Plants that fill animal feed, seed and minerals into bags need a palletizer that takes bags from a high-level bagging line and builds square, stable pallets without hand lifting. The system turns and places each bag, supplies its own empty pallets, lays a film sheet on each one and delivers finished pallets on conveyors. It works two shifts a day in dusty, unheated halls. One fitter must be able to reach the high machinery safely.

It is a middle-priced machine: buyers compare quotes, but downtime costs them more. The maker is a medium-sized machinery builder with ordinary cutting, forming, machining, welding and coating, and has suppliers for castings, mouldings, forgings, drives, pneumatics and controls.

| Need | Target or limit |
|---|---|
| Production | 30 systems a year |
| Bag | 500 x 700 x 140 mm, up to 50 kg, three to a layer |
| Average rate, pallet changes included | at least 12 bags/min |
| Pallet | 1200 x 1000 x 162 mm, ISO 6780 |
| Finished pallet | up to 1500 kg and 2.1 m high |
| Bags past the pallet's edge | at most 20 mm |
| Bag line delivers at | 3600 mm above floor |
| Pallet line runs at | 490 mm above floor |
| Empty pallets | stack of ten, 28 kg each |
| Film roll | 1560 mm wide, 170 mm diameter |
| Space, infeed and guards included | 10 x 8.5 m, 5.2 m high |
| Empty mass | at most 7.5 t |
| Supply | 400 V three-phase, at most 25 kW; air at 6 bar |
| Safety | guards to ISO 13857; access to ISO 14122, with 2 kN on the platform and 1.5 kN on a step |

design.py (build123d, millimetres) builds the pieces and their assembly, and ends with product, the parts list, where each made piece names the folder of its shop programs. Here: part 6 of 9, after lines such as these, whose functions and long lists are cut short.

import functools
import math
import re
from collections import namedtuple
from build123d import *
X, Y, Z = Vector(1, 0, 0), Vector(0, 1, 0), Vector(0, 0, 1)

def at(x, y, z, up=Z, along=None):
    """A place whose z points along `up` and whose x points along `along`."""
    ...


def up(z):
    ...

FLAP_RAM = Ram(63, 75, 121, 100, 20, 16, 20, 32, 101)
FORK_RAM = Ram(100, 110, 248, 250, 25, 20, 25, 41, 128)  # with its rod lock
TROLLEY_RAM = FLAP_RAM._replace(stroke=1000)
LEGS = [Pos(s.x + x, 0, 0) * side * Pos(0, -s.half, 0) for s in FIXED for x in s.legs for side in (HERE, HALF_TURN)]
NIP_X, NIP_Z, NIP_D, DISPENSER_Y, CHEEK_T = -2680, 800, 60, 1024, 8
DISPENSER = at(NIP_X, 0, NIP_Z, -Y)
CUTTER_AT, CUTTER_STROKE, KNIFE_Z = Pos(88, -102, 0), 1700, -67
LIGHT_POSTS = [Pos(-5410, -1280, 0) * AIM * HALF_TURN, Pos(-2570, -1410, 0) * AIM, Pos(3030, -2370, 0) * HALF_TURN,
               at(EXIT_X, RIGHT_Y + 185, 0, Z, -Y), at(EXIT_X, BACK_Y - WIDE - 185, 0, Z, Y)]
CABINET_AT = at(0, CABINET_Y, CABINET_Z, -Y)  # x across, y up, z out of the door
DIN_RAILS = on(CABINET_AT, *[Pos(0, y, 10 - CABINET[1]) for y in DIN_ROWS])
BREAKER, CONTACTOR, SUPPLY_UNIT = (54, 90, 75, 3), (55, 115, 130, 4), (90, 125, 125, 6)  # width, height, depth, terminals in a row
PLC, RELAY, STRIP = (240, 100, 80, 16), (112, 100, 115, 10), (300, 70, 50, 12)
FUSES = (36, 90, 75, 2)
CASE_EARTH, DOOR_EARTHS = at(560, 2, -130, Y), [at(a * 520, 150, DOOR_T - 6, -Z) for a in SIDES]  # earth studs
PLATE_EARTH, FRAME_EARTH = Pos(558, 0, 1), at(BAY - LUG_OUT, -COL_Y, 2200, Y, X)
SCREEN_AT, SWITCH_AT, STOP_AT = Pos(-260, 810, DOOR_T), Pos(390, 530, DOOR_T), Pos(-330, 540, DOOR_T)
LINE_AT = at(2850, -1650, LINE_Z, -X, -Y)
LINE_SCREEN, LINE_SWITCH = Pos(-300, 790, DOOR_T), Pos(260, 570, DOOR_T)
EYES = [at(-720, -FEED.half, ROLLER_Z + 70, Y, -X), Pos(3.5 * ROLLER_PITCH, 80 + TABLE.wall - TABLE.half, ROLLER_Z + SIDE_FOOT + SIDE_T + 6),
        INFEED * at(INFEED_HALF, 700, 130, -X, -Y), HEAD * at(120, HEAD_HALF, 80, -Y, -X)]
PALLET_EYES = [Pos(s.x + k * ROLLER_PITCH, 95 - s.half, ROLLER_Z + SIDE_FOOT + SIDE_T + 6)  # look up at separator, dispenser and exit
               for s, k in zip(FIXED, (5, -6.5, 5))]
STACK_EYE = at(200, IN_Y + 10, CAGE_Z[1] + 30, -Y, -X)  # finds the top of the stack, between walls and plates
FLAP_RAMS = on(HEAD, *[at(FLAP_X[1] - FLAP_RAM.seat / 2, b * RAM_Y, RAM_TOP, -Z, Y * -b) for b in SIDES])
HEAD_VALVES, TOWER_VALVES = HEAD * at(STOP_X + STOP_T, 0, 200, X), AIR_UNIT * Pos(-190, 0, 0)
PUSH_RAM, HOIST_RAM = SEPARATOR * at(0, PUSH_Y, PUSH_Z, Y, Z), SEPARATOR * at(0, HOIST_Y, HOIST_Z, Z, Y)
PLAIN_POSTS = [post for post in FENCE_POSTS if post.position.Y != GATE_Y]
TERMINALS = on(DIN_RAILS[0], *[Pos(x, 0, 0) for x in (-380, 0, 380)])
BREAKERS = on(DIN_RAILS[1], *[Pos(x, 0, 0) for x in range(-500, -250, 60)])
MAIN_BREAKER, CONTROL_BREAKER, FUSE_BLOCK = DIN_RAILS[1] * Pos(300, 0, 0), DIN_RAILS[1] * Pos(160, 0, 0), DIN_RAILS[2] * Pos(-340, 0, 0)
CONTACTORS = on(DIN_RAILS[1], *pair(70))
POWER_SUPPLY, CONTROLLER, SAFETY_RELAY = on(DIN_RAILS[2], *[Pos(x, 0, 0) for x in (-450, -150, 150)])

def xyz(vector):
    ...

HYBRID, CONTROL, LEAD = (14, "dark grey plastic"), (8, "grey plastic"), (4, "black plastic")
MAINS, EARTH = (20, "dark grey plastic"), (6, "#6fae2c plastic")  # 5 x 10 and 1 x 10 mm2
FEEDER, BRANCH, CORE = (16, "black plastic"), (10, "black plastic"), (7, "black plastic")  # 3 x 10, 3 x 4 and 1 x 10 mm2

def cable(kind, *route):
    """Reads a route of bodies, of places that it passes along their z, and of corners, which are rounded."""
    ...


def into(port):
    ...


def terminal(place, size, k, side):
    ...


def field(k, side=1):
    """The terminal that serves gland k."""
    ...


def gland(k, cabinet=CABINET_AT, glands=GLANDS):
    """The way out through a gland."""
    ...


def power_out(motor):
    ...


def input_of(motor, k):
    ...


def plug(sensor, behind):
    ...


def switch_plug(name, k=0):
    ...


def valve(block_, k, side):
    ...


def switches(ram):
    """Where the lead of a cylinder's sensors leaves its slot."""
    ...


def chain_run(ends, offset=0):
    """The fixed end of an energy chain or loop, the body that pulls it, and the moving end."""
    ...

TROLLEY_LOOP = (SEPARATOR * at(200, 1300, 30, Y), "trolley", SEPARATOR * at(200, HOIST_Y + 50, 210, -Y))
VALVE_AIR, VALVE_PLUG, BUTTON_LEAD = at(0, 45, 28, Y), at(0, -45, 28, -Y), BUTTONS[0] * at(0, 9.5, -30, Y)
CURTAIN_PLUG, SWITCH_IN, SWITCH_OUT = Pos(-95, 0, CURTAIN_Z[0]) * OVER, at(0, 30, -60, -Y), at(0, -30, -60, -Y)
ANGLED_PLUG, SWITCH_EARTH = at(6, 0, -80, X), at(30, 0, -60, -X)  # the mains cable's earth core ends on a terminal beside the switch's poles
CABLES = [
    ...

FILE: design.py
    cable(LEAD, "carriage", switch_plug("turn"), (-490, 550, 4210), (-290, 550, 4210), (-290, 550, 4130), (-50, 550, 4130), (-50, 490, 4130),
          (-50, 490, 4530), (-50, 290, 4530), (410, 290, 4530), (410, 230, 4530), (410, 230, 4590), input_of("turn", 0)),
    cable(LEAD, "head", switch_plug("centring"), (-450, 790, 3730), (-490, 790, 3730), (-490, 730, 3730), (-490, 730, 3910), (-650, 730, 3910),
          (-650, 550, 3910), (-210, 550, 3910), (-210, 230, 3910), input_of("centring", 0)),
    cable(LEAD, plug(STACK_EYE, 55), (190, 1050, 2930), (190, 1050, 2870), (-330, 1050, 2870), (-330, 1130, 2870), input_of("rear wall", 1)),
    cable(LEAD, plug(PALLET_EYES[0], 55), (-3510, -510, 190), (-3410, -510, 190), (-3410, 170, 190), (-3930, 170, 190), (-3930, 170, 270),
          (-3930, 270, 270), input_of("entry", -1)),
    cable(LEAD, plug(PALLET_EYES[1], 55), (-2650, -510, 190), (-2690, -510, 190), (-2690, 190, 190), (-2690, 190, 250), (-2050, 190, 250),
          (-2050, 270, 250), input_of("feed", -1)),
    cable(LEAD, plug(PALLET_EYES[2], 55), (1910, -490, 290), (1910, -530, 290), (1910, -530, 350), (1350, -530, 350), (1350, -530, 230),
          (1350, 270, 230), (1350, 270, 270), input_of("exit", -1)),
    cable(LEAD, plug(EYES[0], 55), (-730, -670, 510), (-730, -670, 430), (-730, -610, 430), (-730, -610, 350), (-1410, -610, 350),
          (-1410, -610, 130), (-1410, -550, 130), (-1530, -550, 130), (-1530, 190, 130), (-1530, 190, 210), (-2050, 190, 210), (-2050, 270, 210),
          input_of("feed", 0)),
    cable(LEAD, "lift", plug(EYES[1], 55), (370, -450, 290), (470, -450, 290), (470, 330, 290), (-50, 330, 290), (-50, 250, 290), (-50, 250, 230),
          input_of("table", 0)),
    cable(LEAD, plug(EYES[2], 55), (430, 1890, 3670), (430, 1890, 3630), (350, 1890, 3630), (350, 1570, 3630), (550, 1570, 3630), (550, 1570, 3530),
          input_of("infeed", 0)),
    cable(LEAD, "head", plug(EYES[3], 55), (-370, 810, 3610), (-410, 810, 3610), (-410, 730, 3610), (-650, 730, 3610), (-650, 730, 3995),
          (-650, 230, 3995), (-310, 230, 3995), (-310, 230, 3950), input_of("centring", 1)),
    cable(CONTROL, "head", power_out("centring"), (-170, 270, 3950), (-170, 270, 3610), (-170, 370, 3610), into(HEAD_VALVES * VALVE_PLUG)),
    cable(CONTROL, field(9), (-470, -1070, 1830), (-470, -1070, 2050), (-570, -1070, 2050), (-570, -950, 2050), *gland(9), (-567, -950, 2390),
          (-890, -950, 2390), (-890, -1010, 2200), (-890, -1010, 1090), (-1050, -1010, 1090), (-1050, -910, 1090), (-1110, -910, 1090),
          (-1110, 910, 1090), (-1110, 910, 1210), (-1230, 910, 1210), (-1230, 1070, 1210), into(TOWER_VALVES * VALVE_PLUG)),
    cable(LEAD, PUSH_RAM * switches(TROLLEY_RAM), (-4050, -10, 190), (-4050, 270, 190), (-3990, 270, 190), (-3990, 270, 230), input_of("entry", 0)),
    cable(LEAD, into(input_of("entry", 1)), (-3930, 270, 190), (-3930, 270, 130), (-3730, 270, 130), (-3730, 270, 50), (-3730, 1230, 50),
          (-3830, 1230, 50), *chain_run(TROLLEY_LOOP, 30), (-3830, 710, 210), (-4010, 710, 210), (-4010, 710, 270), (-4010, 830, 270),
          (-4010, 830, 530), (-4050, 830, 530), into(HOIST_RAM * switches(FORK_RAM))),
    cable(LEAD, DISPENSER * CUTTER_AT * at(0, -20, 100 - DISPENSER_Y, -Y), (-2590, 930, 510), (-2590, 1050, 510), (-2590, 1050, 470),
          (-2510, 1050, 470), (-2510, 1110, 470), input_of("nip", 0)),
    cable(LEAD, "head", valve(HEAD_VALVES, 1, -1), (-90, 357, 3690), (-90, 357, 3790), (-130, 357, 3790), "front cylinder",
          into(FLAP_RAMS[0] * switches(FLAP_RAM))),
    cable(LEAD, "head", valve(HEAD_VALVES, 2, 1), (-130, 370, 3730), (-130, 370, 3770), "rear cylinder", into(FLAP_RAMS[1] * switches(FLAP_RAM))),
    # earth
    cable(EARTH, terminal(TERMINALS[2], STRIP, 11, 1), (510, -970, 1830), (550, -970, 1830), (550, -910, 1830), (550, -910, 2030), (630, -910, 2030),
          (630, -950, 2030), *gland(12), (650, -950, 2190), into(FRAME_EARTH * up(5))),
    cable(EARTH, terminal(TERMINALS[2], STRIP, 11, -1), (510, -970, 1770), (510, -970, 1810), (550, -970, 1810),
          into(DIN_RAILS[0] * PLATE_EARTH * up(3))),
    cable(EARTH, terminal(TERMINALS[2], STRIP, 7, -1), (410, -1090, 1770), (550, -1090, 1770), (550, -1090, 890), (550, -950, 890),
          into(CABINET_AT * CASE_EARTH * up(16))),
    cable(EARTH, terminal(TERMINALS[0], STRIP, 3, -1), (-450, -1070, 1770), (-510, -1070, 1770), (-510, -1070, 1010),
          into(CABINET_AT * DOOR_EARTHS[0] * up(12))),
    cable(EARTH, terminal(TERMINALS[2], STRIP, 3, -1), (330, -1070, 1770), (330, -1070, 1010), (510, -1070, 1010),
          into(CABINET_AT * DOOR_EARTHS[1] * up(12))),
    cable(EARTH, terminal(TERMINALS[2], STRIP, 7, 1), (410, -1090, 1830), (450, -1090, 1830), (450, -1090, 1390), (450, -1050, 1390),
          CABINET_AT * SWITCH_AT * SWITCH_EARTH),
    cable(EARTH, LINE_AT * CASE_EARTH * up(16), (2970, -2210, 870), (2850, -2210, 870), (2850, -2210, 1370), (2850, -1970, 1370),
          (2890, -1970, 1370), LINE_AT * LINE_SWITCH * SWITCH_EARTH),
    cable(EARTH, LINE_AT * CASE_EARTH * up(16), (2990, -2230, 950), (2870, -2230, 950), (2870, -2170, 950), into(LINE_AT * DOOR_EARTHS[1] * up(12))),
    # in the cabinet
    cable(FEEDER, CABINET_AT * SWITCH_AT * SWITCH_OUT, (390, -1050, 1310), (290, -1050, 1310), (290, -1050, 1410),
          into(terminal(MAIN_BREAKER, BREAKER, 1, -1))),
    cable(FEEDER, terminal(MAIN_BREAKER, BREAKER, 2, 1), (310, -1090, 1490), (50, -1090, 1490), into(terminal(CONTACTORS[1], CONTACTOR, 3, 1))),
    cable(FEEDER, terminal(MAIN_BREAKER, BREAKER, 0, 1), (290, -1070, 1490), (170, -1070, 1490), into(terminal(CONTROL_BREAKER, BREAKER, 1, 1))),
    cable(FEEDER, terminal(CONTACTORS[1], CONTACTOR, 0, -1), (10, -1090, 1410), (-110, -1090, 1410), (-110, -1090, 1510), (-10, -1090, 1510),
          into(terminal(CONTACTORS[0], CONTACTOR, 3, 1))),
    cable(FEEDER, terminal(CONTACTORS[0], CONTACTOR, 0, -1), (-50, -1070, 1410), (-250, -1070, 1410), into(terminal(BREAKERS[4], BREAKER, 2, -1))),
    *[cable(CORE, terminal(a, BREAKER, k, -1), terminal(a, BREAKER, k, -1) * at(30, -9 * k, 32 + 9 * k, X), into(terminal(b, BREAKER, k, -1)))
      for a, b in zip(BREAKERS, BREAKERS[1:]) for k in range(3)],
    cable(BRANCH, terminal(BREAKERS[0], BREAKER, 1, 1), (-490, -1030, 1490), (-410, -1030, 1490), (-410, -1030, 1770), (-110, -1030, 1770),
          into(field(3, -1))),
    cable(BRANCH, terminal(BREAKERS[1], BREAKER, 1, 1), (-450, -1070, 1490), (-10, -1070, 1490), (-10, -1070, 1770), into(field(4, -1))),
    cable(BRANCH, terminal(BREAKERS[2], BREAKER, 1, 1), (-370, -1090, 1490), (10, -1090, 1490), (10, -1090, 1770), (90, -1090, 1770),
          into(field(5, -1))),
    cable(BRANCH, terminal(BREAKERS[3], BREAKER, 1, 1), (-330, -1070, 1470), (150, -1070, 1470), (150, -1070, 1770), (270, -1070, 1770),
          into(field(6, -1))),
    cable(BRANCH, terminal(BREAKERS[4], BREAKER, 1, 1), (-250, -1090, 1470), (370, -1090, 1470), (370, -1090, 1770), into(field(7, -1))),

    cable(CONTROL, terminal(CONTROL_BREAKER, BREAKER, 1, -1), (170, -1030, 1410), (170, -1030, 1150), (-450, -1030, 1150),
          into(terminal(POWER_SUPPLY, SUPPLY_UNIT, 2, 1))),
    cable(LEAD, terminal(POWER_SUPPLY, SUPPLY_UNIT, 4, -1), (-430, -1030, 1050), (-430, -1030, 1110), (-350, -1030, 1110), (-350, -990, 1110),
          (-350, -990, 1070), into(terminal(FUSE_BLOCK, FUSES, 0, -1))),
    cable(LEAD, terminal(FUSE_BLOCK, FUSES, 1, 1), (-330, -990, 1130), (-270, -990, 1130), into(terminal(CONTROLLER, PLC, 0, 1))),
    cable(LEAD, terminal(FUSE_BLOCK, FUSES, 0, 1), (-350, -1030, 1130), (-470, -1030, 1130), (-470, -1030, 1810), (-470, -970, 1810),
          (-250, -970, 1810), (-250, -970, 1770), into(terminal(TERMINALS[0], STRIP, 11, -1))),
    cable(LEAD, terminal(CONTROLLER, PLC, 9, 1), (-130, -990, 1130), (-130, -990, 1170), (-130, -930, 1170), (-130, -930, 1730), (-70, -930, 1730),
          (-70, -970, 1730), (-70, -970, 1770), into(terminal(TERMINALS[1], STRIP, 3, -1))),
    cable(LEAD, terminal(SAFETY_RELAY, RELAY, 4, 1), (130, -1070, 1130), (130, -1070, 1770), into(terminal(TERMINALS[1], STRIP, 11, -1))),
    cable(LEAD, terminal(CONTROLLER, PLC, 15, -1), (-30, -1070, 1070), (90, -1070, 1070), into(terminal(SAFETY_RELAY, RELAY, 0, -1))),
    cable(LEAD, terminal(CONTROLLER, PLC, 4, 1), (-210, -1070, 1130), (-470, -1070, 1130), (-470, -1070, 1770), into(field(9, -1))),
    cable(LEAD, terminal(CONTROLLER, PLC, 2, 1), (-230, -990, 1130), (-230, -990, 1170), (-230, -930, 1170), (-150, -930, 1170), (-150, -930, 1510),
          (-250, -930, 1510), (-250, -1070, 1510), CABINET_AT * SCREEN_AT * at(0, -120, -44, Y)),
    cable(LEAD, terminal(CONTROLLER, PLC, 6, 1), (-170, -1010, 1130), (-290, -1010, 1130), (-290, -1010, 1770), into(field(2, -1))),
    cable(LEAD, terminal(CONTROLLER, PLC, 12, 1), (-90, -990, 1130), (-90, -990, 1170), (-90, -910, 1170), (610, -910, 1170), (610, -910, 1730),
          (470, -910, 1730), (470, -970, 1730), (470, -970, 1770), into(field(8, -1))),
    cable(LEAD, terminal(SAFETY_RELAY, RELAY, 0, 1), (90, -1070, 1130), (-30, -1070, 1130), (-30, -1070, 1410),
          into(terminal(CONTACTORS[0], CONTACTOR, 2, -1))),
    cable(LEAD, terminal(SAFETY_RELAY, RELAY, 2, 1), (110, -1070, 1130), (110, -1070, 1410), (50, -1070, 1410),
          into(terminal(CONTACTORS[1], CONTACTOR, 3, -1))),
    cable(LEAD, terminal(SAFETY_RELAY, RELAY, 7, 1), (170, -1090, 1130), (-270, -1090, 1130), (-270, -1090, 1530), (-270, -1030, 1530),
          (-270, -1030, 1770), into(field(11, -1))),
    cable(LEAD, terminal(SAFETY_RELAY, RELAY, 3, -1), (130, -1090, 1070), (-490, -1090, 1070), (-490, -1090, 1770), into(field(0, -1))),
    cable(LEAD, terminal(SAFETY_RELAY, RELAY, 5, -1), (150, -1090, 1050), (-390, -1090, 1050), (-390, -1090, 1530), (-390, -1030, 1530),
          (-390, -1030, 1770), into(field(1, -1))),
    cable(LEAD, terminal(SAFETY_RELAY, RELAY, 7, -1), (190, -1070, 1070), (190, -1070, 1790), (-370, -1070, 1790), into(field(10, -1))),
    cable(LEAD, terminal(SAFETY_RELAY, RELAY, 9, -1), (210, -1090, 1070), (210, -1090, 1390), (-290, -1090, 1390), (-290, -1050, 1390),
          (-330, -1050, 1390), into(CABINET_AT * plug(STOP_AT, 40))),
]


# ---------------------------------------------------------------- welds and order of assembly
def copies(text):
    """Reads "Foot 1-2 4, Sill 1" as Foot-1, Foot-2, Foot-4 and Sill-1; @ marks a group."""
    names = []
    for item in text.split(", "):
        title, numbers = re.fullmatch(r"(.*?)((?: [\d-]+)*)", item).groups()
        runs = [[int(n) for n in run.split("-")] for run in numbers.split()]
        names += [f"{title}{' ' if title[0] == '@' else '-'}{k}" for run in runs for k in range(run[0], run[-1] + 1)] or [title]
    return names


def put(text, *moves):
    """A step; its moves are listed from the place outward."""
    if len(moves) == 1:
        return {"put": copies(text), "from": xyz(moves[0].normalized()), "travel": round(moves[0].length)}
    return {"put": copies(text), **({"path": [xyz(move) for move in moves]} if moves else {})}


def wind(text):
    """Chains and the infeed belt are laid round their wheels and closed. An endless timing belt is slipped over the free ends
    of its shafts, before their pillow blocks are bolted down or their motor goes on."""
    return {"put": copies(text), "in_place": "wound"}


def group(name, *steps):
    return {"group": name, "steps": list(steps)}


# Each copy, and those that are welded to it
WELDS = {
    # tower
    "Column-1": "Foot 1, Column cap 1, Sill 1, Head beam 1, Beam spacer 4, Mid stub 1, Side beam 1, Side tie 1 3",
    "Column-2": "Foot 2, Column cap 2, Sill 1, Head beam 1, Beam spacer 6, Mid stub 2, Side tie 2, Lift pad 5-6, Sensor tab 7, Door shelf 1, Column pad 1",
    "Column-3": "Foot 4, Column cap 4, Head beam 2, Beam spacer 8, Mid stub 4, Side tie 2, Lift pad 7-8, Sensor tab 8, Door shelf 2",
    "Column-4": "Foot 3, Column cap 3, Head beam 2, Beam spacer 2, Mid stub 3, Side beam 1, Side tie 1 3, Air plate 1",
    "Sill-1": "Lift rail 1-2, Lift idler lug 1-2, Buffer lug 1-2",
    "Sill-2": "Column 3-4, Guide column 3-4, Lift rail 3-4, Lift idler lug 3-4, Buffer lug 3-4, Sensor tab 1",
    "Guide column-1": "Sill 1, Head beam 1, Mid beam 1, Mid stub 1, Cabinet seat 1, Cabinet lintel 1, Lift rail 1, Lift pad 1, Lock housing 1",
    "Guide column-2": "Sill 1, Head beam 1, Mid beam 1, Mid stub 2, Cabinet seat 1, Cabinet lintel 1, Lift rail 2, "
                      "Lift pad 2, Buffer lug 5, Lift gear plate 2, Lock housing 2",
    "Guide column-3": "Head beam 2, Mid beam 2, Mid stub 3, Lift rail 3, Lift pad 3, Sensor tab 2, Lock housing 3",
    "Guide column-4": "Head beam 2, Mid beam 2, Mid stub 4, Lift rail 4, Lift pad 4, Lift gear plate 1, Lock housing 4",
    "Head beam-1": "Column cap 1-2, Beam spacer 3 5", "Head beam-2": "Column cap 3-4, Beam spacer 1 7, Sensor tab 16",
    "Mid beam-1": "Slide sleeve 1-2, Wall gear pad 1", "Mid beam-2": "Slide sleeve 3-4, Wall gear pad 2, Column pad 2",
    "Side beam-1": "Brace 1, Half brace 1, Slide sleeve 5-6, Wall gear pad 3", "Brace-1": "Side tie 3, Half brace 1",
    "Mid stub-1": "Rider bracket 1, Sensor tab 3", "Mid stub-2": "Sensor tab 4", "Mid stub-3": "Rider bracket 2, Sensor tab 5",
    "Mid stub-4": "Sensor tab 6", "Slide sleeve-1": "Long tab 1", "Slide sleeve-3": "Long tab 2", "Slide sleeve-5": "Long tab 3",
    # table frame
    "Table bearer-1": "Table arm 1-2, Table upright 1-2, Anchor cheek 1-4, Buffer pad 1-2",
    "Table bearer-2": "Table arm 1-2, Table upright 3-4, Anchor cheek 5-8, Buffer pad 3-4, Sensor tab 10-11", "Table arm-1": "Table side 1-2",
    "Table arm-2": "Roller gear plate 1, Table side 1-2", "Table side-1": "Sensor tab 9",
    # cage wall
    "Side wall-1": "Wall stud 1-2, Wall rib 1-3, Press bar 1", "Side wall-2": "Wall stud 3-4, Wall rib 4-6, Press bar 2",
    "End wall-1": "Wall stud 5-6, Wall rib 7-9",
    "Wall stud-1": "Wall rib 1-3, Side arm 1", "Wall stud-2": "Wall rib 1-3, Side arm 2", "Wall stud-3": "Wall rib 4-6, Side arm 3",
    "Wall stud-4": "Wall rib 4-6, Side arm 4", "Wall stud-5": "Wall rib 7-9, End arm 1", "Wall stud-6": "Wall rib 7-9, End arm 2",
    "Wall rib-1": "Wall rack 1", "Wall rib-4": "Wall rack 2", "Wall rib-7": "Wall rack 3",
    # door leaf
    "Door-1": "Door rib 1-2, Door lead 1-2", "Door-2": "Door rib 3-4, Door lead 3-4", "Door arm-1": "Door rib 1, Door shaft 1",
    "Door arm-2": "Door rib 2, Door shaft 1",
    "Door arm-3": "Door rib 3, Door shaft 2", "Door arm-4": "Door rib 4, Door shaft 2",
    # plate guide
    "Plate guide-1": "Plate rail 1-2, Guide end block 2, Idler pad 1, Sensor tab 12-13",
    "Plate guide-2": "Plate rail 3-4, Guide end block 1, Idler pad 2",
    "Plate guide-3": "Plate rail 5-6, Guide end block 4, Idler pad 3, Sensor tab 14-15",
    "Plate guide-4": "Plate rail 7-8, Guide end block 3, Idler pad 4",
    # end tube
    "Guide end tube-1": "End spacer 1-4", "Guide end tube-2": "End spacer 5-8",
    # plate
    "Sliding plate-1": "Plate rib 1-4, Plate bar 1-2", "Sliding plate-2": "Plate rib 5-8, Plate bar 3-4",
    "Plate bar-1": "Plate rib 2-4, Plate anchor 1", "Plate bar-2": "Plate rib 2-4, Plate anchor 2", "Plate bar-3": "Plate rib 6-8, Plate anchor 3",
    "Plate bar-4": "Plate rib 6-8, Plate anchor 4", "Plate skin-1": "Plate rib 1-4", "Plate skin-2": "Plate rib 5-8",
    # top frame
    "Front beam-1": "Portal beam 1-2, Post spacer 1 3, Beam spacer 9-13, Portal post 1-2, Post cap 1 3, Knee brace 1-2",
    "Portal beam-1": "Post spacer 2", "Portal beam-2": "Post spacer 4",
    "Rear beam-1": "Portal beam 1-2, Beam spacer 14-17, Portal post 3-4, Post cap 5 7, Knee brace 3-4",
    "Portal post-1": "Post cap 1-2, Portal sill 1, Portal beam 3, Knee brace 2, Absorber lug 1, Idler pad 6",
    "Portal post-2": "Post cap 3-4, Portal sill 2, Portal beam 4, Knee brace 1, Absorber lug 2, Idler pad 5",
    "Portal post-3": "Post cap 5-6, Portal sill 1, Portal beam 3, Knee brace 4, Trestle post 1, Lift pad 9",
    "Portal post-4": "Post cap 7-8, Portal sill 2, Portal beam 4, Knee brace 3, Trestle post 2, Lift pad 10, Bridge gear plate 1",
    "Post cap-2": "Portal beam 3", "Post cap-6": "Portal beam 3, Lift pad 9", "Post cap-8": "Lift pad 10, Bridge gear plate 1",
    "Portal beam-4": "Post cap 4 8, Sensor tab 17-19", "Trestle post-1": "Absorber lug 3", "Trestle post-2": "Absorber lug 4",
    # torque shaft
    "Torque tube-1": "Drive journal 1, End journal 1",
    # bridge frame
    "Girder-1": "Sensor tab 20-22", "Girder-2": "Gear spacer 1, Idler pad 7",
    "Truck plate-1": "Girder 1-2, Truck boss 1-4, Belt shelf 1, Truck cover 1, Buffer pad 6 8",
    "Truck plate-2": "Girder 1-2, Truck boss 5-8, Belt shelf 2, Truck cover 2, Buffer pad 5 7", "Truck cover-1": "Short rail 1",
    "Gear spacer-1": "Carriage gear plate 1",
    # carriage frame
    "Carriage tray-1": "Ring plate 1, Bulkhead 1-4, Pedestal leg 1-2, Hanger 1-4, Short bulkhead 1, Carriage tab 1, Belt shelf 3",
    "Ring plate-1": "Stop pin 1, Bulkhead 1-2, Slip ring stay 1", "Pedestal top-1": "Pedestal leg 1-2", "Hanger-1": "Short bulkhead 1",
    "Bulkhead-3": "Hanger 2 4, Pedestal leg 1-2",
    "Bulkhead-4": "Hanger 3", "Door rib-5": "Carriage tray 1, Short bulkhead 1, Bulkhead 4",
    # tow bracket
    "Tow post-1": "Tow foot 1, Short rail 2",
    # head frame
    "Head body-1": "Head flange 1, Spindle 1, Stop pin 2, Centring bridge 1, Bag stop 1, Ram bar 1-3, Hinge lug 1-4, Sensor tab 23-24",
    "Head flange-1": "Spindle 1, Stop pin 2",
    # guide plate
    "Front guide-1": "Guide slider 1-2, Centring rack 1", "Rear guide-1": "Guide slider 3-4, Centring rack 2",
    # flap leaf
    "Flap-1": "Flap spine 1, Mouth rib 1, Lever rib 1", "Flap-2": "Flap spine 2, Mouth rib 2, Lever rib 2",
    "Flap spine-1": "Mouth rib 1, Lever rib 1", "Flap spine-2": "Mouth rib 2, Lever rib 2",
    # platform frame
    "Ledger-1": "Joist 1-5, Walkway 1, End fascia 1, Walkway end 1", "Joist-1": "Joist spacer 1-2",
    "Platform strut-1": "Joist 4, Strut foot 1",
    "Deck-1": "Ledger 1, Joist 1-5, Walkway 1, Rail post 2-5, Front fascia 1, End fascia 1", "Walkway-1": "Walkway end 1",
    "Rail post-1": "Walkway 1, Walkway end 1, Walkway knee rail 1, Walkway handrail 1, Short rail 3-4",
    "Rail post-2": "Walkway knee rail 1, Walkway handrail 1", "Rail post-3": "Front knee rail 1, Front handrail 1",
    "Rail post-4": "End fascia 1, Front knee rail 1, Front handrail 1, End rail 1", "Rail post-5": "End fascia 1, End rail 1, End handrail 1",
    "Front fascia-1": "Joist 1-5, Rail post 3-4, End fascia 1", "Front handrail-1": "End handrail 1",
    # ladder frame
    "Stringer-1": "Tread 1-12, Ladder foot 1, Landing 1, Handrail link 1-2",
    "Stringer-2": "Tread 1-12, Ladder foot 2, Landing 1, Handrail link 3-4", "Ladder handrail-1": "Handrail link 1-2",
    "Ladder handrail-2": "Handrail link 3-4",
    # stand top
    "Stand beam-1": "Stand end 1, Trolley tie 1-3, Stand head 1, Stand knee 1",
    "Stand beam-2": "Stand end 2, Trolley tie 1-3, Stand head 2, Stand knee 2", "Trolley tie-1": "Trestle post 3-4",
    "Trolley tie-2": "Trestle post 5-6", "Trestle post-3": "Buffer pad 9", "Trestle post-4": "Buffer pad 10", "Trestle post-5": "Buffer pad 11",
    "Trestle post-6": "Buffer pad 12", "Stand head-1": "Dispenser foot 1, Stand knee 1", "Stand head-2": "Dispenser foot 2, Stand knee 2",
    # stand legs
    "Stand leg-1": "Dispenser foot 3 5, Stand tie 1-2", "Stand leg-2": "Dispenser foot 4 6, Stand tie 1-2",
    "Stand diagonal-1": "Stand tie 1-2",
    # side frame
    "Infeed side-1": "Take up lug 2, Sensor tab 25", "Infeed side-2": "Take up lug 1",
    # drum
    "Drive drum shaft-1": "Drum disc 1-2", "Tail drum shaft-1": "Drum disc 3-4", "Drum shell-1": "Drum disc 1-2", "Drum shell-2": "Drum disc 3-4",
    # conveyor frame
    "Short side-1": "Conveyor leg 1 3, Pallet stop 1, Sensor tab 27", "Short side-2": "Conveyor leg 2 4", "Short side-3": "Conveyor leg 9 11 13, Sensor tab 29",
    "Short side-4": "Conveyor leg 10 12 14", "Long side-1": "Conveyor leg 5 7, Duct bracket 1-2, Sensor tab 26 28, Buffer pad 13-14",
    "Long side-2": "Conveyor leg 6 8, Buffer pad 15-16",
    "Leg tie-1": "Conveyor leg 1-2", "Leg tie-2": "Conveyor leg 3-4, Roller gear plate 2", "Leg tie-3": "Conveyor leg 5-6",
    "Leg tie-4": "Conveyor leg 7-8, Roller gear plate 3", "Leg tie-5": "Conveyor leg 9-10", "Leg tie-6": "Conveyor leg 11-12, Roller gear plate 4",
    "Leg tie-7": "Conveyor leg 13-14", "Cable duct-1": "Duct bracket 1-2", "Cable channel-1": "Leg tie 1-2", "Cable channel-2": "Leg tie 3-4",
    # conveyor foot
    **{f"Leg shoe-{k}": f"Leg slide {k}" for k in range(1, len(LEGS) + 1)},
    # tracks
    "Track-1": "Sleeper 1-3, Track tie 1", "Track-2": "Sleeper 1-3, Track tie 1", "Track tie-1": "Push lug 1",
    # trolley frame
    "Trolley beam-1": "Spigot 1, Trolley tie 4, Ram lug 1-2", "Trolley beam-2": "Spigot 2, Trolley tie 4, Ram lug 3-4",
    "Trolley tie-4": "Push lug 2, Ram lug 5",
    # mast frame
    "Trolley tie-5": "Mast leg 1-2",
    # fork frame
    "Fork yoke-1": "Fork cheek 1-2, Fork 1-2, Fork gusset 1-4", "Fork yoke-2": "Fork cheek 1-2, Ram lug 6", "Fork-1": "Fork gusset 1-2",
    "Fork-2": "Fork gusset 3-4",
    # dispenser frame
    "Dispenser leg-1": "Dispenser foot 7, Dispenser cap 1, Side tie 4, Dispenser cheek 1",
    "Dispenser leg-2": "Dispenser foot 8, Dispenser cap 2, Side tie 4, Dispenser cheek 2",
    "Dispenser cheek-1": "Dispenser cap 1, Trough 1, Dispenser back 1, Anvil 1", "Dispenser cheek-2": "Dispenser cap 2, Trough 1, Dispenser back 1, Anvil 1",
    # hood
    "Hood-1": "Hood end 1-2",
    # fence post
    **{f"Fence foot-{k}": f"Fence post {k}" for k in range(1, len(PLAIN_POSTS) + 1)},
    # gate frame
    "Fence post-20": "Fence foot 20, Gate header 1-2", "Fence post-21": "Fence foot 21, Gate header 1-2",
    # post
    **{f"Light post-{k}": f"Light post foot {k}, Light post cap {k}" for k in range(1, len(LIGHT_POSTS) + 1)},
    # cabinet stand
    "Line stand-1": "Line stand plate 1-2",
}

# What is built aside, then the order on site
ORDER = [
    group("tower",
          put("Foot 1"), put("Column 1", Z * 30), put("Sill 1", X * 30), put("Column 2", X * 30), put("Foot 2", Z * -30), put("Side beam 1", Y * 30),
          put("Column 4", Y * 30), put("Foot 3", Z * -30), put("Sill 2", X * 30), put("Column 3", X * 30), put("Foot 4", Z * -30),
          put("Column cap 1-4", Z * 30), put("Guide column 1-4", Z * 30), put("Head beam 1-2", Z * 150), put("Beam spacer 1-6", Y * -150),
          put("Beam spacer 7-8", Y * 150), put("Mid beam 1", Y * -130), put("Mid beam 2", Y * 130), put("Mid stub 1-2", Y * -130),
          put("Mid stub 3-4", Y * 130), put("Side tie 1", X * -100), put("Side tie 2", Z * 110), put("Side tie 3", X * -100),
          put("Brace 1", X * -110), put("Half brace 1", X * -110), put("Cabinet seat 1", Y * -150), put("Cabinet lintel 1", Y * -70),
          put("Lift rail 1-4", Z * 2610), put("Lift pad 1", X * -90), put("Lift pad 2", X * 90), put("Lift pad 3", X * -90),
          put("Lift pad 4", X * 90), put("Lift gear plate 1", Y * -130), put("Lift gear plate 2", Y * -30), put("Rider bracket 1-2", Y * -30),
          put("Lock housing 1-4, Lock bolt 1-4", Y * -30), put("Lift idler lug 1-4", Z * 90), put("Buffer lug 1-4", Z * 40),
          put("Slide sleeve 1-2", Y * 130), put("Slide sleeve 3-4", Y * 280), put("Slide sleeve 5-6", Z * 30), put("Wall gear pad 1", Y * -110),
          put("Wall gear pad 2", Y * 110), put("Wall gear pad 3", Z * 30), put("Lift pad 5-8", X * 240), put("Door shelf 1-2", X * 150),
          put("Column pad 1", Y * -30), put("Column pad 2", Y * 30), put("Air plate 1", Y * 30), put("Buffer lug 5", Y * -80),
          put("Sensor tab 1", Z * 60), put("Sensor tab 2", X * 10, Z * 500), put("Sensor tab 3-8 16", Y * -30), put("Long tab 1-2", Y * -30),
          put("Long tab 3", Z * 30)),
    group("table frame",
          put("Table bearer 1"), put("Table arm 1", Z * 30), put("Table bearer 2", Z * -30), put("Table arm 2", Z * 30),
          put("Roller gear plate 1", Z * -100), put("Table side 1-2", Z * 30), put("Table upright 1-2", Y * -30), put("Table upright 3-4", Y * 30),
          put("Anchor cheek 1", X * -40), put("Anchor cheek 2-4", Z * 90), put("Anchor cheek 5-8", Y * 30), put("Buffer pad 1-4", Z * 30),
          put("Sensor tab 9", Z * 30), put("Sensor tab 10-11", Z * 30)),
    group("lift table",
          put("@table frame"), put("Buffer 5-8", Z * 40), put("Roller motor 1, Roller output 1", Y * -80, Z * 500), put("Bolt M8x25 1 3", Y * 40),
          put("Bolt M8x25 2 4", Y * 30, Z * 500), put("Roller sprocket 1", Y * 40, Z * 500), put("Set screw 1", Vector(-39.51, 0, -6.24)),
          put("Snub stud 1, Snub sprocket 1", Y * 80, Z * 500), put("Table axle 1-11, Table roller 1-11", Z * 50), wind("Table chain 1"),
          put("Table guard 1", Y * 90), put("Bolt M5x8 1-2", Y * 40), put("Photocell 1", Z * -40), put("Sensor nut 1", Z * -30)),
    group("lift shaft 1",
          put("Lift shaft 2"), put("Gear key 2", Z * 40), put("Lift motor 1, Lift output 1", X * 440), put("Set screw 3", Y * -40),
          put("Lift pillow 3, Lift ring 3", X * -260), put("Lift pillow 4, Lift ring 4", X * 200), put("Set screw 6-7", Y * -40),
          put("Lift key 4-6", Z * 40), put("Lift sprocket 4", X * -170), put("Lift sprocket 5", X * 90), put("Lift sprocket 6", X * -90),
          put("Set screw 11-12", Y * -40), put("Set screw 13", Y * 40)),
    group("switchgear",
          put("Mounting plate 1"), put("Din rail 1-3", Y * -30), put("Bolt M5x8 3-8", Y * -40), put("Bolt M5x8 9", Y * -40),
          put("Rail nut 1-7", Y * 30), put("Breaker 1-5", Y * -30), put("Main breaker 1", Y * -30), put("Control breaker 1", Y * -30),
          put("Fuse block 1", Y * -30), put("Contactor 1-2", Y * -30), put("Power supply 1", Y * -30), put("Controller 1", Y * -30),
          put("Safety relay 1", Y * -30), put("Terminal strip 1-3", Y * -30)),
    group("control cabinet",
          put("Cabinet 1"), put("Cable gland 1-13, Mains gland 1", Z * 40), put("@switchgear", Y * -30), put("Nut M8 9-12", Y * -40)),
    group("cabinet door",
          put("Cabinet door 1"), put("Stop button 1", Y * -70), put("Button nut 1", Y * 50)),
    group("lower panel",
          put("Lower panel 1"), put("Pane 1-2", Y * 30)),
    group("cage wall 1",
          put("Side wall 1"), put("Wall stud 1-2", Y * -30), put("Wall rib 1", Z * 90), put("Wall rib 2-3", Y * -90), put("Side arm 1-2", Y * -30),
          put("Wall rack 1", Y * -30), put("Press bar 1", Y * 30)),
    group("cage wall 2",
          put("Side wall 2"), put("Wall stud 3-4", Y * 30), put("Wall rib 4", Z * 90), put("Wall rib 5-6", Y * 90), put("Side arm 3-4", Y * 30),
          put("Wall rack 2", Z * 60), put("Press bar 2", Y * -30)),
    group("wall drive 1",
          put("Wall gear hat 1"), put("Wall motor 1, Wall output 1", Z * 30), put("Bolt M8x20 1-4", Z * -50), put("Pinion 1", Z * -80),
          put("Set screw 14", Vector(5.22, 39.66, 0)), put("Rack pad 1", Y * -110), put("Bolt M6x20 1-2", X * 50)),
    group("wall drive 2",
          put("Wall gear hat 2"), put("Wall motor 2, Wall output 2", Z * 30), put("Bolt M8x20 5-8", Z * -50), put("Pinion 2", Z * -80),
          put("Set screw 15", Vector(-5.22, -39.66, 0)), put("Rack pad 2", Y * -110), put("Bolt M6x20 3-4", X * -50)),
    group("cage wall 3",
          put("End wall 1"), put("Wall stud 5-6", X * -30), put("Wall rib 7", Z * 90), put("Wall rib 8-9", X * -90), put("End arm 1-2", X * -30),
          put("Wall rack 3", Z * 60)),
    group("door leaf 1",
          put("Door 1"), put("Door rib 1", Z * 70), put("Door rib 2", X * 30), put("Door arm 1", Z * 40), put("Door arm 2", X * 30),
          put("Door shaft 1", Z * -1210), put("Door lead 1-2", X * -30)),
    group("cage door 1",
          put("@door leaf 1"), put("Lift pillow 5, Lift ring 5", Z * -620), put("Lift pillow 6, Lift ring 6", Z * 100),
          put("Set screw 17-18", Y * 40), put("Gear key 3", X * 30)),
    group("door leaf 2",
          put("Door 2"), put("Door rib 3-4", Z * 70), put("Door arm 3-4", Z * 40), put("Door shaft 2", Z * -1210), put("Door lead 3-4", X * -30)),
    group("cage door 2",
          put("@door leaf 2"), put("Lift pillow 7, Lift ring 7", Z * -620), put("Lift pillow 8, Lift ring 8", Z * 100),
          put("Set screw 19-20", Y * -40), put("Gear key 4", X * -30)),
    group("lift shaft 2",
          put("Lift shaft 1"), put("Gear key 1", Z * 40), put("Safety catch 1, Catch hub 1", X * 440), put("Set screw 2", Y * -40),
          put("Lift pillow 1, Lift ring 1", X * -260), put("Lift pillow 2, Lift ring 2", X * 200), put("Set screw 4-5", Y * 40),
          put("Lift key 1-3", Z * 40), put("Lift sprocket 1", X * -170), put("Lift sprocket 2", X * 90), put("Lift sprocket 3", X * -90),
          put("Set screw 8-9", Y * -40), put("Set screw 10", Y * 40)),
    group("wall drive 3",
          put("Wall gear hat 3"), put("Wall motor 3, Wall output 3", Z * 30), put("Bolt M8x20 9-12", Z * -50), put("Pinion 3", Z * -80),
          put("Set screw 16", Vector(39.66, -5.22, 0)), put("Rack pad 3", Z * -70), put("Bolt M6x20 5-6", Y * -50)),
    group("plate guide 1",
          put("Plate guide 2"), put("Plate rail 3-4", Y * 50), put("Guide end block 1", Y * 30), put("Idler pad 2", Y * 30)),
    group("plate shaft 1",
          put("Plate shaft 1"), put("Key 1-3", X * 30), put("Plate sprocket 1", Y * 280), put("Plate sprocket 2", Y * -130),
          put("Set screw 23", Z * 40), put("Set screw 24", Z * -40), put("Flange bearing 1, Flange ring 1", Y * -70), put("Set screw 27", Z * -40)),
    group("end tube 1",
          put("Guide end tube 1"), put("End spacer 1-4", X * -70)),
    group("plate guide 2",
          put("Plate guide 1"), put("Plate rail 1-2", Y * -50), put("Guide end block 2", Y * -30), put("Idler pad 1", Y * -30),
          put("Sensor tab 12-13", Y * -60)),
    group("plate 1",
          put("Sliding plate 1"), put("Plate rib 1-4", Z * -30), put("Plate bar 1", Y * 30), put("Plate bar 2", Y * -30),
          put("Plate anchor 1", Y * 30), put("Plate anchor 2", Y * -30), put("Plate skin 1", Z * -30)),
    group("sliding plate 1",
          put("@plate 1"), put("Plate link 1-2", Z * 60), put("Bolt M5x30 1-2", Y * 60), put("Bolt M5x30 3-4", Y * -60),
          put("Track stud 1-2, Track wheel 1-2", Y * 50), put("Plain stud 1-2, Plain wheel 1-2", Y * -50)),
    group("plate cassette 1",
          put("@plate guide 1"), put("@plate shaft 1", Y * 30), put("@end tube 1", X * -30), put("@plate guide 2", Y * 80),
          put("Bolt M8x70 9-12", X * -80), put("Bolt M12x40 17-18", Y * -60), put("Nut M12 3", Y * 30, Z * 20, X * -500),
          put("Nut M12 4", Y * 30, X * 500), put("Plate motor 1, Plate output 1", Y * 180), put("Set screw 29", Z * 40),
          put("Bolt M8x20 19 21", Y * -60, X * 2500), put("Bolt M8x20 20 22", Y * -30, X * -500), put("@sliding plate 1", X * 130),
          put("Plate stop 1-2", X * 70), put("Plate stop 3", Y * 60, Z * 500), put("Plate stop 4", Y * -60, Z * 500),
          put("Bolt M8x70 17-20", Z * -90), put("Plate idler core 1-2, Plate idler 1-2", X * 70), put("Bolt M12x80 1", Y * -90, Z * 500),
          put("Bolt M12x80 2", Y * 90, Z * 500), wind("Plate chain 1-2"), put("Stripper 1", Z * 140), put("Bolt M8x25 5-8", Z * 50)),
    group("plate guide 3",
          put("Plate guide 4"), put("Plate rail 7-8", Y * -50), put("Guide end block 3", Y * -30), put("Idler pad 4", Y * -30)),
    group("plate shaft 2",
          put("Plate shaft 2"), put("Key 4-6", X * -30), put("Plate sprocket 3", Y * -280), put("Plate sprocket 4", Y * 130),
          put("Set screw 25", Z * 40), put("Set screw 26", Z * -40), put("Flange bearing 2, Flange ring 2", Y * 70), put("Set screw 28", Z * -40)),
    group("end tube 2",
          put("Guide end tube 2"), put("End spacer 5-8", X * -70)),
    group("plate guide 4",
          put("Plate guide 3"), put("Plate rail 5-6", Y * 50), put("Guide end block 4", Y * 30), put("Idler pad 3", Y * 30),
          put("Sensor tab 14-15", Y * 60)),
    group("plate 2",
          put("Sliding plate 2"), put("Plate rib 5-8", Z * -30), put("Plate bar 3", Y * -30), put("Plate bar 4", Y * 30),
          put("Plate anchor 3", Y * -30), put("Plate anchor 4", Y * 30), put("Plate skin 2", Z * -30)),
    group("sliding plate 2",
          put("@plate 2"), put("Plate link 3-4", Z * 60), put("Bolt M5x30 5-6", Y * -60), put("Bolt M5x30 7-8", Y * 60),
          put("Track stud 3-4, Track wheel 3-4", Y * -50), put("Plain stud 3-4, Plain wheel 3-4", Y * 50)),
    group("plate cassette 2",
          put("@plate guide 3"), put("@plate shaft 2", Y * -30), put("@end tube 2", X * 30), put("@plate guide 4", Y * -80),
          put("Bolt M8x70 13-16", X * 80), put("Bolt M12x40 19-20", Y * 60), put("Nut M12 5", Y * -30, Z * 20, X * 500),
          put("Nut M12 6", Y * -30, X * -500), put("Plate motor 2, Plate output 2", Y * -180), put("Set screw 30", Z * 40),
          put("Bolt M8x20 23 25", Y * 60, X * -2500), put("Bolt M8x20 24 26", Y * 30, X * 500), put("@sliding plate 2", X * -130),
          put("Plate stop 5-6", X * -70), put("Plate stop 7", Y * -60, Z * 500), put("Plate stop 8", Y * 60, Z * 500),
          put("Bolt M8x70 21-24", Z * -90), put("Plate idler core 3-4, Plate idler 3-4", X * -70), put("Bolt M12x80 3", Y * 90, Z * 500),
          put("Bolt M12x80 4", Y * -90, Z * 500), wind("Plate chain 3-4"), put("Stripper 2", Z * 140), put("Bolt M8x25 9-12", Z * 50)),
    group("top frame",
          put("Front beam 1"), put("Portal beam 1-2", Y * 30), put("Rear beam 1", Y * 30), put("Post spacer 1-4", Z * 150),
          put("Beam spacer 9-13", Y * -150), put("Beam spacer 14-17", Y * 150), put("Portal post 1", X * -30), put("Portal post 2", X * 30),
          put("Portal post 3", X * -30), put("Portal post 4", X * 30), put("Post cap 1 3 5 7", Z * -40), put("Post cap 2 4 6 8", Z * 30),
          put("Portal sill 1-2", Z * 130), put("Portal beam 3-4", Z * 150), put("Knee brace 1-2", Y * -90), put("Knee brace 3-4", Y * 90),
          put("Trestle post 1", X * -90), put("Trestle post 2", X * 90), put("Absorber lug 1-4", Z * 30), put("Idler pad 5-6", Z * 90),
          put("Lift pad 9-10", Y * 30), put("Bridge gear plate 1", X * 30), put("Sensor tab 17-19", Z * 60)),
    group("torque shaft",
          put("Torque tube 1"), put("Drive journal 1", X * 110), put("End journal 1", X * -110)),
    group("cross shaft",
          put("@torque shaft"), put("Key 7-8", Y * -30), put("Pulley 1", X * 90), put("Pillow block 2, Pillow ring 2", X * 70),
          put("Key 9", Y * -30), put("Pulley 2", X * -90), put("Set screw 31", Z * 40), put("Set screw 32", Z * -40),
          put("Pillow block 1, Pillow ring 1", X * -70), put("Set screw 33-34", Y * 40)),
    group("bridge frame",
          put("Girder 1"), put("Truck plate 1", X * 30), put("Girder 2", X * -30), put("Truck plate 2", X * -30), put("Truck boss 1-8", Z * 70),
          put("Buffer pad 5-8", Z * -60), put("Belt shelf 1-2", Z * 50), put("Truck cover 1", X * 40), put("Truck cover 2", X * -40),
          put("Short rail 1", Z * 30), put("Gear spacer 1", Y * 30), put("Carriage gear plate 1", Y * 30), put("Idler pad 7", Y * 30),
          put("Sensor tab 20-22", Z * 50)),
    group("carriage drive",
          put("Carriage motor 1, Carriage output 1"), put("Pulley 3", Y * -90), put("Set screw 36", Z * 40)),
    group("carriage frame",
          put("Carriage tray 1"), put("Ring plate 1", Z * 30), put("Bulkhead 1-2", Z * 30), put("Pedestal leg 1-2", Z * 30),
          put("Pedestal top 1", Z * 30), put("Door rib 5", Z * 30), put("Slip ring stay 1", Z * 30), put("Hanger 1-4", Z * 30),
          put("Bulkhead 3", X * 40), put("Short bulkhead 1", X * -40), put("Bulkhead 4", Z * 160), put("Carriage tab 1", Y * -30),
          put("Belt shelf 3", Z * 30), put("Stop pin 1", Z * 70)),
    group("turn shaft",
          put("Turn shaft 1"), put("Key 10-11", X * 30), put("Pulley 4", Z * -150), put("Set screw 37", Y * 40)),
    group("carriage",
          put("@carriage frame"), put("Flange bearing 3, Flange ring 3", Z * 150, X * -1500), put("Bolt M12x40 29-30", Z * -60),
          put("Nut M12 15", Z * 50), put("Nut M12 16", Z * 170, X * -1500), put("@turn shaft", Z * 190, X * -1500),
          put("Set screw 38", Y * 60, Z * 20, X * 500), put("Proximity switch 22", Z * 40), put("Sensor nut 30", Z * 80),
          put("Plain stud 7-8, Plain wheel 7-8", Y * -30, Z * 500), put("Plain stud 9-10, Plain wheel 9-10", Y * 30, Z * 500)),
    group("tow bracket",
          put("Tow foot 1"), put("Tow post 1", Z * 30), put("Short rail 2", Z * 30)),
    group("bridge",
          put("@bridge frame"), put("Rivet nut 23-36", Z * 40), put("Carriage rail 1-2", Z * 30), put("Rail screw 11-24", Z * 60),
          put("Plain stud 5, Plain wheel 5", X * 30, Y * -500), put("Plain stud 6, Plain wheel 6", X * 30, Y * 500),
          put("Track stud 5, Track wheel 5", X * -30, Y * -1000), put("Track stud 6, Track wheel 6", X * -30, Y * -500),
          put("Idler core 3, Idler pulley 3", Y * 30), put("Bolt M12x65 7", Y * 90), put("@carriage drive", Z * 290),
          put("Bolt M10x30 1 3", Y * -40, Z * 500), put("Bolt M10x30 2", Y * -40, X * 500), put("Bolt M10x30 4", Y * -40, Z * -500),
          put("@carriage", Z * -30), put("Flanged stud 1-2, Flanged wheel 1-2", Y * -60), put("Flanged stud 3-4, Flanged wheel 3-4", Y * 60),
          wind("Carriage belt 1"), put("Belt clamp 1", Z * 20, Y * 500), put("Bolt M6x20 7-10", Z * 50), put("@tow bracket", Z * 30),
          put("Bolt M8x16 1-2", Z * -40)),
    group("head frame",
          put("Head body 1"), put("Head flange 1", Z * 30), put("Spindle 1", Z * 40), put("Stop pin 2", Z * 40), put("Ram bar 2-3", Z * -530),
          put("Centring bridge 1", Z * -40), put("Bag stop 1", X * 30), put("Ram bar 1", X * 40), put("Hinge lug 1", X * -40),
          put("Hinge lug 2 4", X * 40), put("Hinge lug 3", X * -50), put("Sensor tab 23-24", Y * 30)),
    group("centring drive",
          put("Centring motor 1, Centring output 1"), put("Pinion 4", Z * -80), put("Set screw 40", Vector(5.22, 39.66, 0))),
    group("guide plate 1",
          put("Front guide 1"), put("Guide slider 1-2", Y * 70), put("Centring rack 1", Z * 60)),
    group("centring guide 1",
          put("@guide plate 1"), put("Slider bush 1 3", Y * 50), put("Slider bush 2 4", Y * -50)),
    group("guide plate 2",
          put("Rear guide 1"), put("Guide slider 3-4", Y * -70), put("Centring rack 2", Y * -30)),
    group("centring guide 2",
          put("@guide plate 2"), put("Slider bush 5 7", Y * -50), put("Slider bush 6 8", Y * 50)),
    group("centring unit",
          put("@centring guide 1"), put("Guide rod 1", Y * 240), put("@centring guide 2", Y * 50), put("Guide rod 2", Y * -650)),
    group("flap leaf 1",
          put("Flap 1"), put("Flap spine 1", Z * -30), put("Mouth rib 1", Z * 70), put("Lever rib 1", Z * 70)),
    group("flap 1",
          put("@flap leaf 1"), put("Flap bush 1", X * -40), put("Flap bush 2", X * 40), put("Flap cylinder 1, Flap rod 1", X * -60),
          put("Eye pin 3", X * -40), put("Jam nut 3", X * 40)),
    group("flap leaf 2",
          put("Flap 2"), put("Flap spine 2", Z * -30), put("Mouth rib 2", Z * 70), put("Lever rib 2", Z * 70)),
    group("flap 2",
          put("@flap leaf 2"), put("Flap bush 3", X * -40), put("Flap bush 4", X * 40), put("Flap cylinder 2, Flap rod 2", X * -60),
          put("Eye pin 4", X * -40), put("Jam nut 4", X * 40)),
    group("head",
          put("@head frame"), put("Spindle key 1", X * 30), put("Outer ring 1, Inner ring 1", Z * 30), put("Bolt M10x30 5-7 9-10", Z * -60),
          put("Bolt M10x30 8", Z * -40, X * -500), put("@centring drive", X * -460), put("Bolt M8x20 31-34", Z * -50),
          put("@centring unit", Z * -60), put("Bolt M8x20 35 37", Y * 50), put("Bolt M8x20 36 38", Y * -50), put("Valve block 1", X * 30),
          put("Bolt M6x20 19-20", X * 50), put("Nut M6 1-2", X * -40), put("Photocell 2", Y * 40), put("Sensor nut 2", Y * 30),
          put("Proximity switch 23", Y * 60), put("Sensor nut 31", Y * 60), put("@flap 1", Z * -60),
          put("@flap 2", Z * -60), put("Flap pin 1 3", X * 30, Z * 1000),
          put("Flap pin 2", X * -30, Y * -500), put("Flap pin 4", X * -30, Y * 500), put("Eye pin 1", X * -70, Y * 70, X * 500),
          put("Eye pin 2", X * -70, Y * -70, X * 500), put("Jam nut 1-2", X * 40)),
    group("gantry",
          put("@top frame"), put("Rivet nut 13-22", Z * 40), put("Bridge rail 1-2", Z * 30), put("Rail screw 1-10", Z * 60),
          put("Gear bush 17-20", X * 30), put("Absorber 1-2, Absorber plunger 1-2", Y * 120, Z * 500),
          put("Absorber 3-4, Absorber plunger 3-4", Y * -120, Z * 500), put("Absorber nut 1-2", Y * -110), put("Absorber nut 3-4", Y * 110),
          put("Idler core 1-2, Idler pulley 1-2", Z * 70), put("Bolt M12x65 5", X * -70, Z * 500), put("Bolt M12x65 6", X * 70, Z * 500),
          put("@bridge", Z * 40), put("Absorber 5-6, Absorber plunger 5-6", X * -120, Z * 500),
          put("Absorber 7-8, Absorber plunger 7-8", X * 120, Z * 500), put("Absorber nut 5-6", X * 120), put("Absorber nut 7-8", X * -120),
          put("Plain stud 11-12, Plain wheel 11-12", X * 70), put("Plain stud 13-14, Plain wheel 13-14", X * -70), put("@cross shaft", Y * 30),
          wind("Bridge belt 1-2"), put("Bolt M12x40 21-24", Y * 60), put("Bridge motor 1, Bridge output 1", X * 200), put("Set screw 35", Z * 40),
          put("Bolt M12x40 25-28", X * -40, Z * 500), put("Belt clamp 2", Z * 60, X * -100, Z * 500), put("Belt clamp 3", Z * 60, X * 100, Z * 500),
          put("Bolt M6x20 11-12 15-16", Z * 30, Y * -50, Z * -1500), put("Bolt M6x20 13-14 17-18", Z * 30, Y * -200, Z * -1500),
          put("@head", Z * -30), put("Bolt M10x30 11-16", Z * 60), put("Spindle pulley 1", Z * 90), put("Set screw 41", Y * 20, Z * 500),
          wind("Turn belt 1"), put("Turn motor 1, Turn output 1", Z * 180), put("Set screw 39", Y * -130), put("Bolt M8x20 27-30", Z * -20, X * 500),
          put("Slip ring rotor 1, Slip ring stator 1", Z * 50), put("Set screw 42", Y * 30, Z * 500), put("Bolt M6x12 1", Z * 140)),
    group("platform frame",
          put("Ledger 1"), put("Joist 1", Y * -30), put("Joist spacer 1-2", X * -90), put("Joist 2-5", Y * -30), put("Platform strut 1", Z * -30),
          put("Strut foot 1", Y * 30), put("Deck 1", Z * 30), put("Walkway 1", Z * 30), put("Rail post 1-5", Z * 30), put("Front fascia 1", Y * -30),
          put("End fascia 1", X * 30), put("Walkway end 1", X * -30), put("Walkway knee rail 1", Y * -70), put("Walkway handrail 1", Z * 30),
          put("Front knee rail 1", Y * -70), put("Front handrail 1", Z * 30), put("End rail 1", Z * 70), put("End handrail 1", Z * 70),
          put("Short rail 3-4", Y * 30)),
    group("platform",
          put("@platform frame"), put("Rail plug 1 3", X * -40), put("Rail plug 2", X * 20, Z * 500), put("Rail plug 4", X * 40),
          put("Rail plug 5", Y * 40)),
    group("ladder frame",
          put("Stringer 1"), put("Tread 1", Y * 30), put("Stringer 2", Y * 30), put("Tread 2-12", Z * 70), put("Ladder foot 1", Y * -80),
          put("Ladder foot 2", Z * -30), put("Landing 1", Z * 100), put("Handrail link 1", Z * 60), put("Handrail link 2", Y * -60),
          put("Handrail link 3", Z * 60), put("Handrail link 4", X * -40), put("Ladder handrail 1", Y * -60), put("Ladder handrail 2", Y * 60)),
    group("ladder",
          put("@ladder frame"), put("Rail plug 6 8", Vector(-14.98, 0, -37.09)), put("Rail plug 7 9", Vector(14.98, 0, 37.09))),
    group("stand top",
          put("Stand beam 1"), put("Trolley tie 1", X * 30), put("Stand beam 2", X * 30), put("Stand end 1-2", Y * -30),
          put("Trolley tie 2-3", Z * 110), put("Trestle post 3-6", Z * 30), put("Buffer pad 9-12", Z * 30), put("Stand head 1-2", Z * -30),
          put("Dispenser foot 1-2", Z * -30), put("Stand knee 1", X * -90), put("Stand knee 2", X * 90)),
    group("stand legs",
          put("Stand leg 1"), put("Stand tie 1", Z * 90), put("Stand leg 2", X * 30), put("Dispenser foot 3-4", Z * -30),
          put("Dispenser foot 5-6", Z * 30), put("Stand tie 2", Y * -90), put("Stand diagonal 1", Y * -70)),
    group("infeed stand",
          put("@stand top"), put("@stand legs", Z * -30), put("Bolt M12x40 31-38", Z * -40, Y * -1000), put("Nut M12 22-29", Z * 40)),
    group("side frame 1",
          put("Infeed side 1"), put("Take up lug 2", Y * -40), put("Sensor tab 25", Y * -70)),
    group("side unit 1",
          put("@side frame 1"), put("Flange bearing 6, Flange ring 6", X * 30), put("Bolt M12x40 43-44", X * -60), put("Nut M12 38-39", X * 50),
          put("Bolt M10x90 4", Y * -220), put("Infeed motor 1, Infeed output 1", X * 70), put("Bolt M8x16 4-7", X * -50)),
    group("drum 1",
          put("Drive drum shaft 1"), put("Drum disc 1", X * -100), put("Drum shell 1", X * 30), put("Drum disc 2", X * 210)),
    group("keyed drum",
          put("@drum 1"), put("Key 12", Y * 30)),
    group("drum 2",
          put("Tail drum shaft 1"), put("Drum disc 3", X * -100), put("Drum shell 2", X * 30), put("Drum disc 4", X * 100)),
    group("side frame 2",
          put("Infeed side 2"), put("Take up lug 1", Y * -40)),
    group("side unit 2",
          put("@side frame 2"), put("Flange bearing 4-5, Flange ring 4-5", X * -30), put("Bolt M12x40 39-42", X * 60), put("Nut M12 34-37", X * -50),
          put("Bolt M10x90 3", Y * -40, X * -500)),
    group("infeed",
          put("@side unit 1"), put("@keyed drum", X * -180), put("@drum 2", X * -70), put("@side unit 2", X * -70), put("Infeed bed 1", Z * 70),
          put("Bolt M8x16 8-11", X * 50), put("Bolt M8x16 12-15", X * -50), put("Nut M8 13-16", X * -20, Z * -500),
          put("Nut M8 17-20", X * 20, Z * -500), put("Set screw 43", Z * -10, Y * -500), put("Set screw 44", Z * -10, Y * -3500),
          put("Set screw 45", Z * 10, Y * 500), put("Set screw 46", Z * -40), wind("Infeed belt 1"), put("Nose guide 1-2", Y * -250),
          put("Bolt M8x16 16-17", X * 20, Z * 500), put("Bolt M8x16 18-19", X * -20, Z * 500), put("Nut M8 21-22", X * -40),
          put("Nut M8 23-24", X * 40), put("Photocell 3", X * 40), put("Sensor nut 3", X * 30)),
    *[group(f"conveyor foot {k}", put(f"Leg shoe {k}"), put(f"Leg slide {k}", Z * 30)) for k in range(1, len(LEGS) + 1)],
    group("conveyor frame 1",
          put("Short side 3"), put("Conveyor leg 9", Y * -60), put("Leg tie 5", Y * 30), put("Conveyor leg 10", Y * 60), put("Short side 4", Z * 30),
          put("Conveyor leg 11", Y * -60), put("Conveyor leg 12", Y * 60), put("Leg tie 6", Z * -90), put("Roller gear plate 4", Z * 90),
          put("Conveyor leg 13", Y * -60), put("Conveyor leg 14", Y * 60), put("Leg tie 7", Z * -90), put("Sensor tab 29", Z * 30)),
    group("conveyor 1",
          put("@conveyor frame 1"), put("@conveyor foot 9-14", Z * -140), put("Roller motor 4, Roller output 4", Y * -90),
          put("Bolt M10x20 21-22 25-26 29-30", Y * -50), put("Bolt M10x20 23-24 27-28 31-32", Y * 50), put("Bolt M8x25 21-24", Y * 50),
          put("Roller sprocket 4", Y * 50), put("Set screw 49", Vector(-30.97, 0, -39.25)), put("Snub stud 4, Snub sprocket 4", Y * 30),
          put("Roller axle 40-53, Roller 40-53", Z * 50), wind("Short chain 2"), put("Short guard 2", Y * 90), put("Bolt M5x8 14-15", Y * 40),
          put("Photocell 7", Z * -40), put("Sensor nut 7", Z * -60)),
    group("conveyor frame 2",
          put("Long side 1"), put("Conveyor leg 5", Y * -60), put("Leg tie 3", Y * 30), put("Conveyor leg 6", Y * 60), put("Long side 2", Z * 30),
          put("Conveyor leg 7", Y * -60), put("Conveyor leg 8", Y * 60), put("Leg tie 4", Z * -90), put("Roller gear plate 3", Z * 90),
          put("Duct bracket 1-2", Y * -30), put("Cable duct 1", Z * 90), put("Sensor tab 26", Y * -30), put("Sensor tab 28", Z * 30),
          put("Cable channel 2", Z * 30), put("Buffer pad 13-14", Y * -30), put("Buffer pad 15-16", Y * 30)),
    group("conveyor 2",
          put("@conveyor frame 2"), put("@conveyor foot 5-8", Z * -140), put("Roller motor 3, Roller output 3", Y * -80, Z * 500),
          put("Bolt M10x20 13-14 17-18", Y * -50), put("Bolt M10x20 15-16 19-20", Y * 50), put("Bolt M8x25 17-20", Y * 50),
          put("Roller sprocket 3", Y * 50), put("Set screw 48", Vector(-42.91, 0, -25.67)), put("Snub stud 3, Snub sprocket 3", Y * 30),
          put("Roller axle 15-39, Roller 15-39", Z * 50), wind("Long chain 1"), put("Long guard 1", Y * 90), put("Bolt M5x8 12-13", Y * 40),
          put("Photocell 6", Z * -40), put("Sensor nut 6", Z * -60), put("Photocell 4", Y * -40), put("Sensor nut 4", Y * -30),
          put("Pallet guide 1-2", Z * 60), put("Bolt M8x16 28-29", Y * -40), put("Bolt M8x16 30-31", Y * 40)),
    group("tracks",
          put("Sleeper 1"), put("Track 1", Z * 30), put("Sleeper 2-3", Z * -30), put("Track 2", Z * 30), put("Track tie 1", Z * 90),
          put("Push lug 1", Z * 30)),
    group("trolley frame",
          put("Trolley beam 1"), put("Trolley tie 4", Z * 30), put("Trolley beam 2", Z * -30), put("Spigot 1-2", Z * 30),
          put("Ram lug 1 3", Y * -30), put("Ram lug 2 4", Z * 70), put("Push lug 2", Y * -30), put("Ram lug 5", Z * 30)),
    group("trolley",
          put("@trolley frame"), put("Plain stud 15-16, Plain wheel 15-16", X * 30, Z * 500),
          put("Plain stud 17-18, Plain wheel 17-18", X * -30, Z * 500)),
    group("mast frame",
          put("Mast leg 1"), put("Trolley tie 5", Z * 30), put("Mast leg 2", Z * -30)),
    group("fork frame",
          put("Fork yoke 1"), put("Fork gusset 2", X * -200), put("Fork gusset 3", X * 200), put("Fork 1-2", Z * -30),
          put("Fork gusset 1", X * -100), put("Fork gusset 4", X * 100), put("Fork cheek 1", X * -30), put("Fork cheek 2", X * 30),
          put("Fork yoke 2", Z * 240), put("Ram lug 6", Y * 30)),

    group("fork carriage",
          put("@fork frame"), put("Shim pack 11-12", X * -30), put("Shim pack 13-14", X * 30), put("Rack pad 4-5", X * -30),
          put("Rack pad 6-7", X * 30), put("Bolt M6x35 1-2", X * 40, Y * -500), put("Bolt M6x35 3-4", X * 40, Z * 500),
          put("Bolt M6x35 5-6", X * -40, Y * -500), put("Bolt M6x35 7-8", X * -40, Z * 500), put("Plain stud 19-22, Plain wheel 19-22", X * -40),
          put("Plain stud 23-26, Plain wheel 23-26", X * 40)),
    group("mast",
          put("@mast frame"), put("@fork carriage", Z * -60)),
    group("separator",
          put("@tracks"), put("@trolley", Y * 110), put("@mast", Z * 330), put("Bolt M8x16 24-27", Y * 40),
          put("Trolley cylinder 1, Trolley rod 1", X * -40, Y * -1500), put("Fork cylinder 1, Fork rod 1", Y * 110), put("Eye pin 5", X * -70),
          put("Eye pin 6", X * -50, Z * -500), put("Ram pin 1-2", X * -80)),
    group("conveyor frame 3",
          put("Short side 1"), put("Conveyor leg 1", Y * -60), put("Leg tie 1", Y * 30), put("Conveyor leg 2", Y * 60), put("Short side 2", Z * 30),
          put("Conveyor leg 3", Y * -60), put("Conveyor leg 4", Y * 60), put("Leg tie 2", Z * -90), put("Roller gear plate 2", Z * 90),
          put("Pallet stop 1", Y * -30), put("Sensor tab 27", Z * 30), put("Cable channel 1", Z * 30)),
    group("conveyor 3",
          put("@conveyor frame 3"), put("@conveyor foot 1-4", Z * -140), put("Roller motor 2, Roller output 2", Y * -80, Z * 500),
          put("Bolt M10x20 5-6 9-10", Y * -50), put("Bolt M10x20 7-8 11-12", Y * 50), put("Bolt M8x25 13-16", Y * 50),
          put("Roller sprocket 2", Y * 50), put("Set screw 47", Vector(-30.97, 0, -39.25)), put("Snub stud 2, Snub sprocket 2", Y * 30),
          put("Roller axle 1-14, Roller 1-14", Z * 50), wind("Short chain 1"), put("Short guard 1", Y * 90), put("Bolt M5x8 10-11", Y * 40),
          put("Photocell 5", Z * -40), put("Sensor nut 5", Z * -60)),
    group("dispenser frame",
          put("Dispenser leg 1"), put("Side tie 4", Y * 30), put("Dispenser leg 2", Y * 30), put("Dispenser foot 7-8", Z * -30),
          put("Dispenser cap 1-2", Z * 30), put("Dispenser cheek 1", Y * -40), put("Dispenser cheek 2", Y * 40), put("Anvil 1", Z * -120),
          put("Trough 1", X * -170), put("Dispenser back 1", Z * 310)),
    group("film clamp",
          put("Clamp bar 1"), put("Clamp lip 1-2", X * 30)),
    group("guide roller",
          put("Cradle axle 3, Cradle roller 3"), put("Roll collar 1", Y * -260), put("Roll collar 2", Y * 260), put("Set screw 52-53", Z * 40)),
    group("hood",
          put("Hood 1"), put("Hood end 1", Y * -30), put("Hood end 2", Y * 30)),
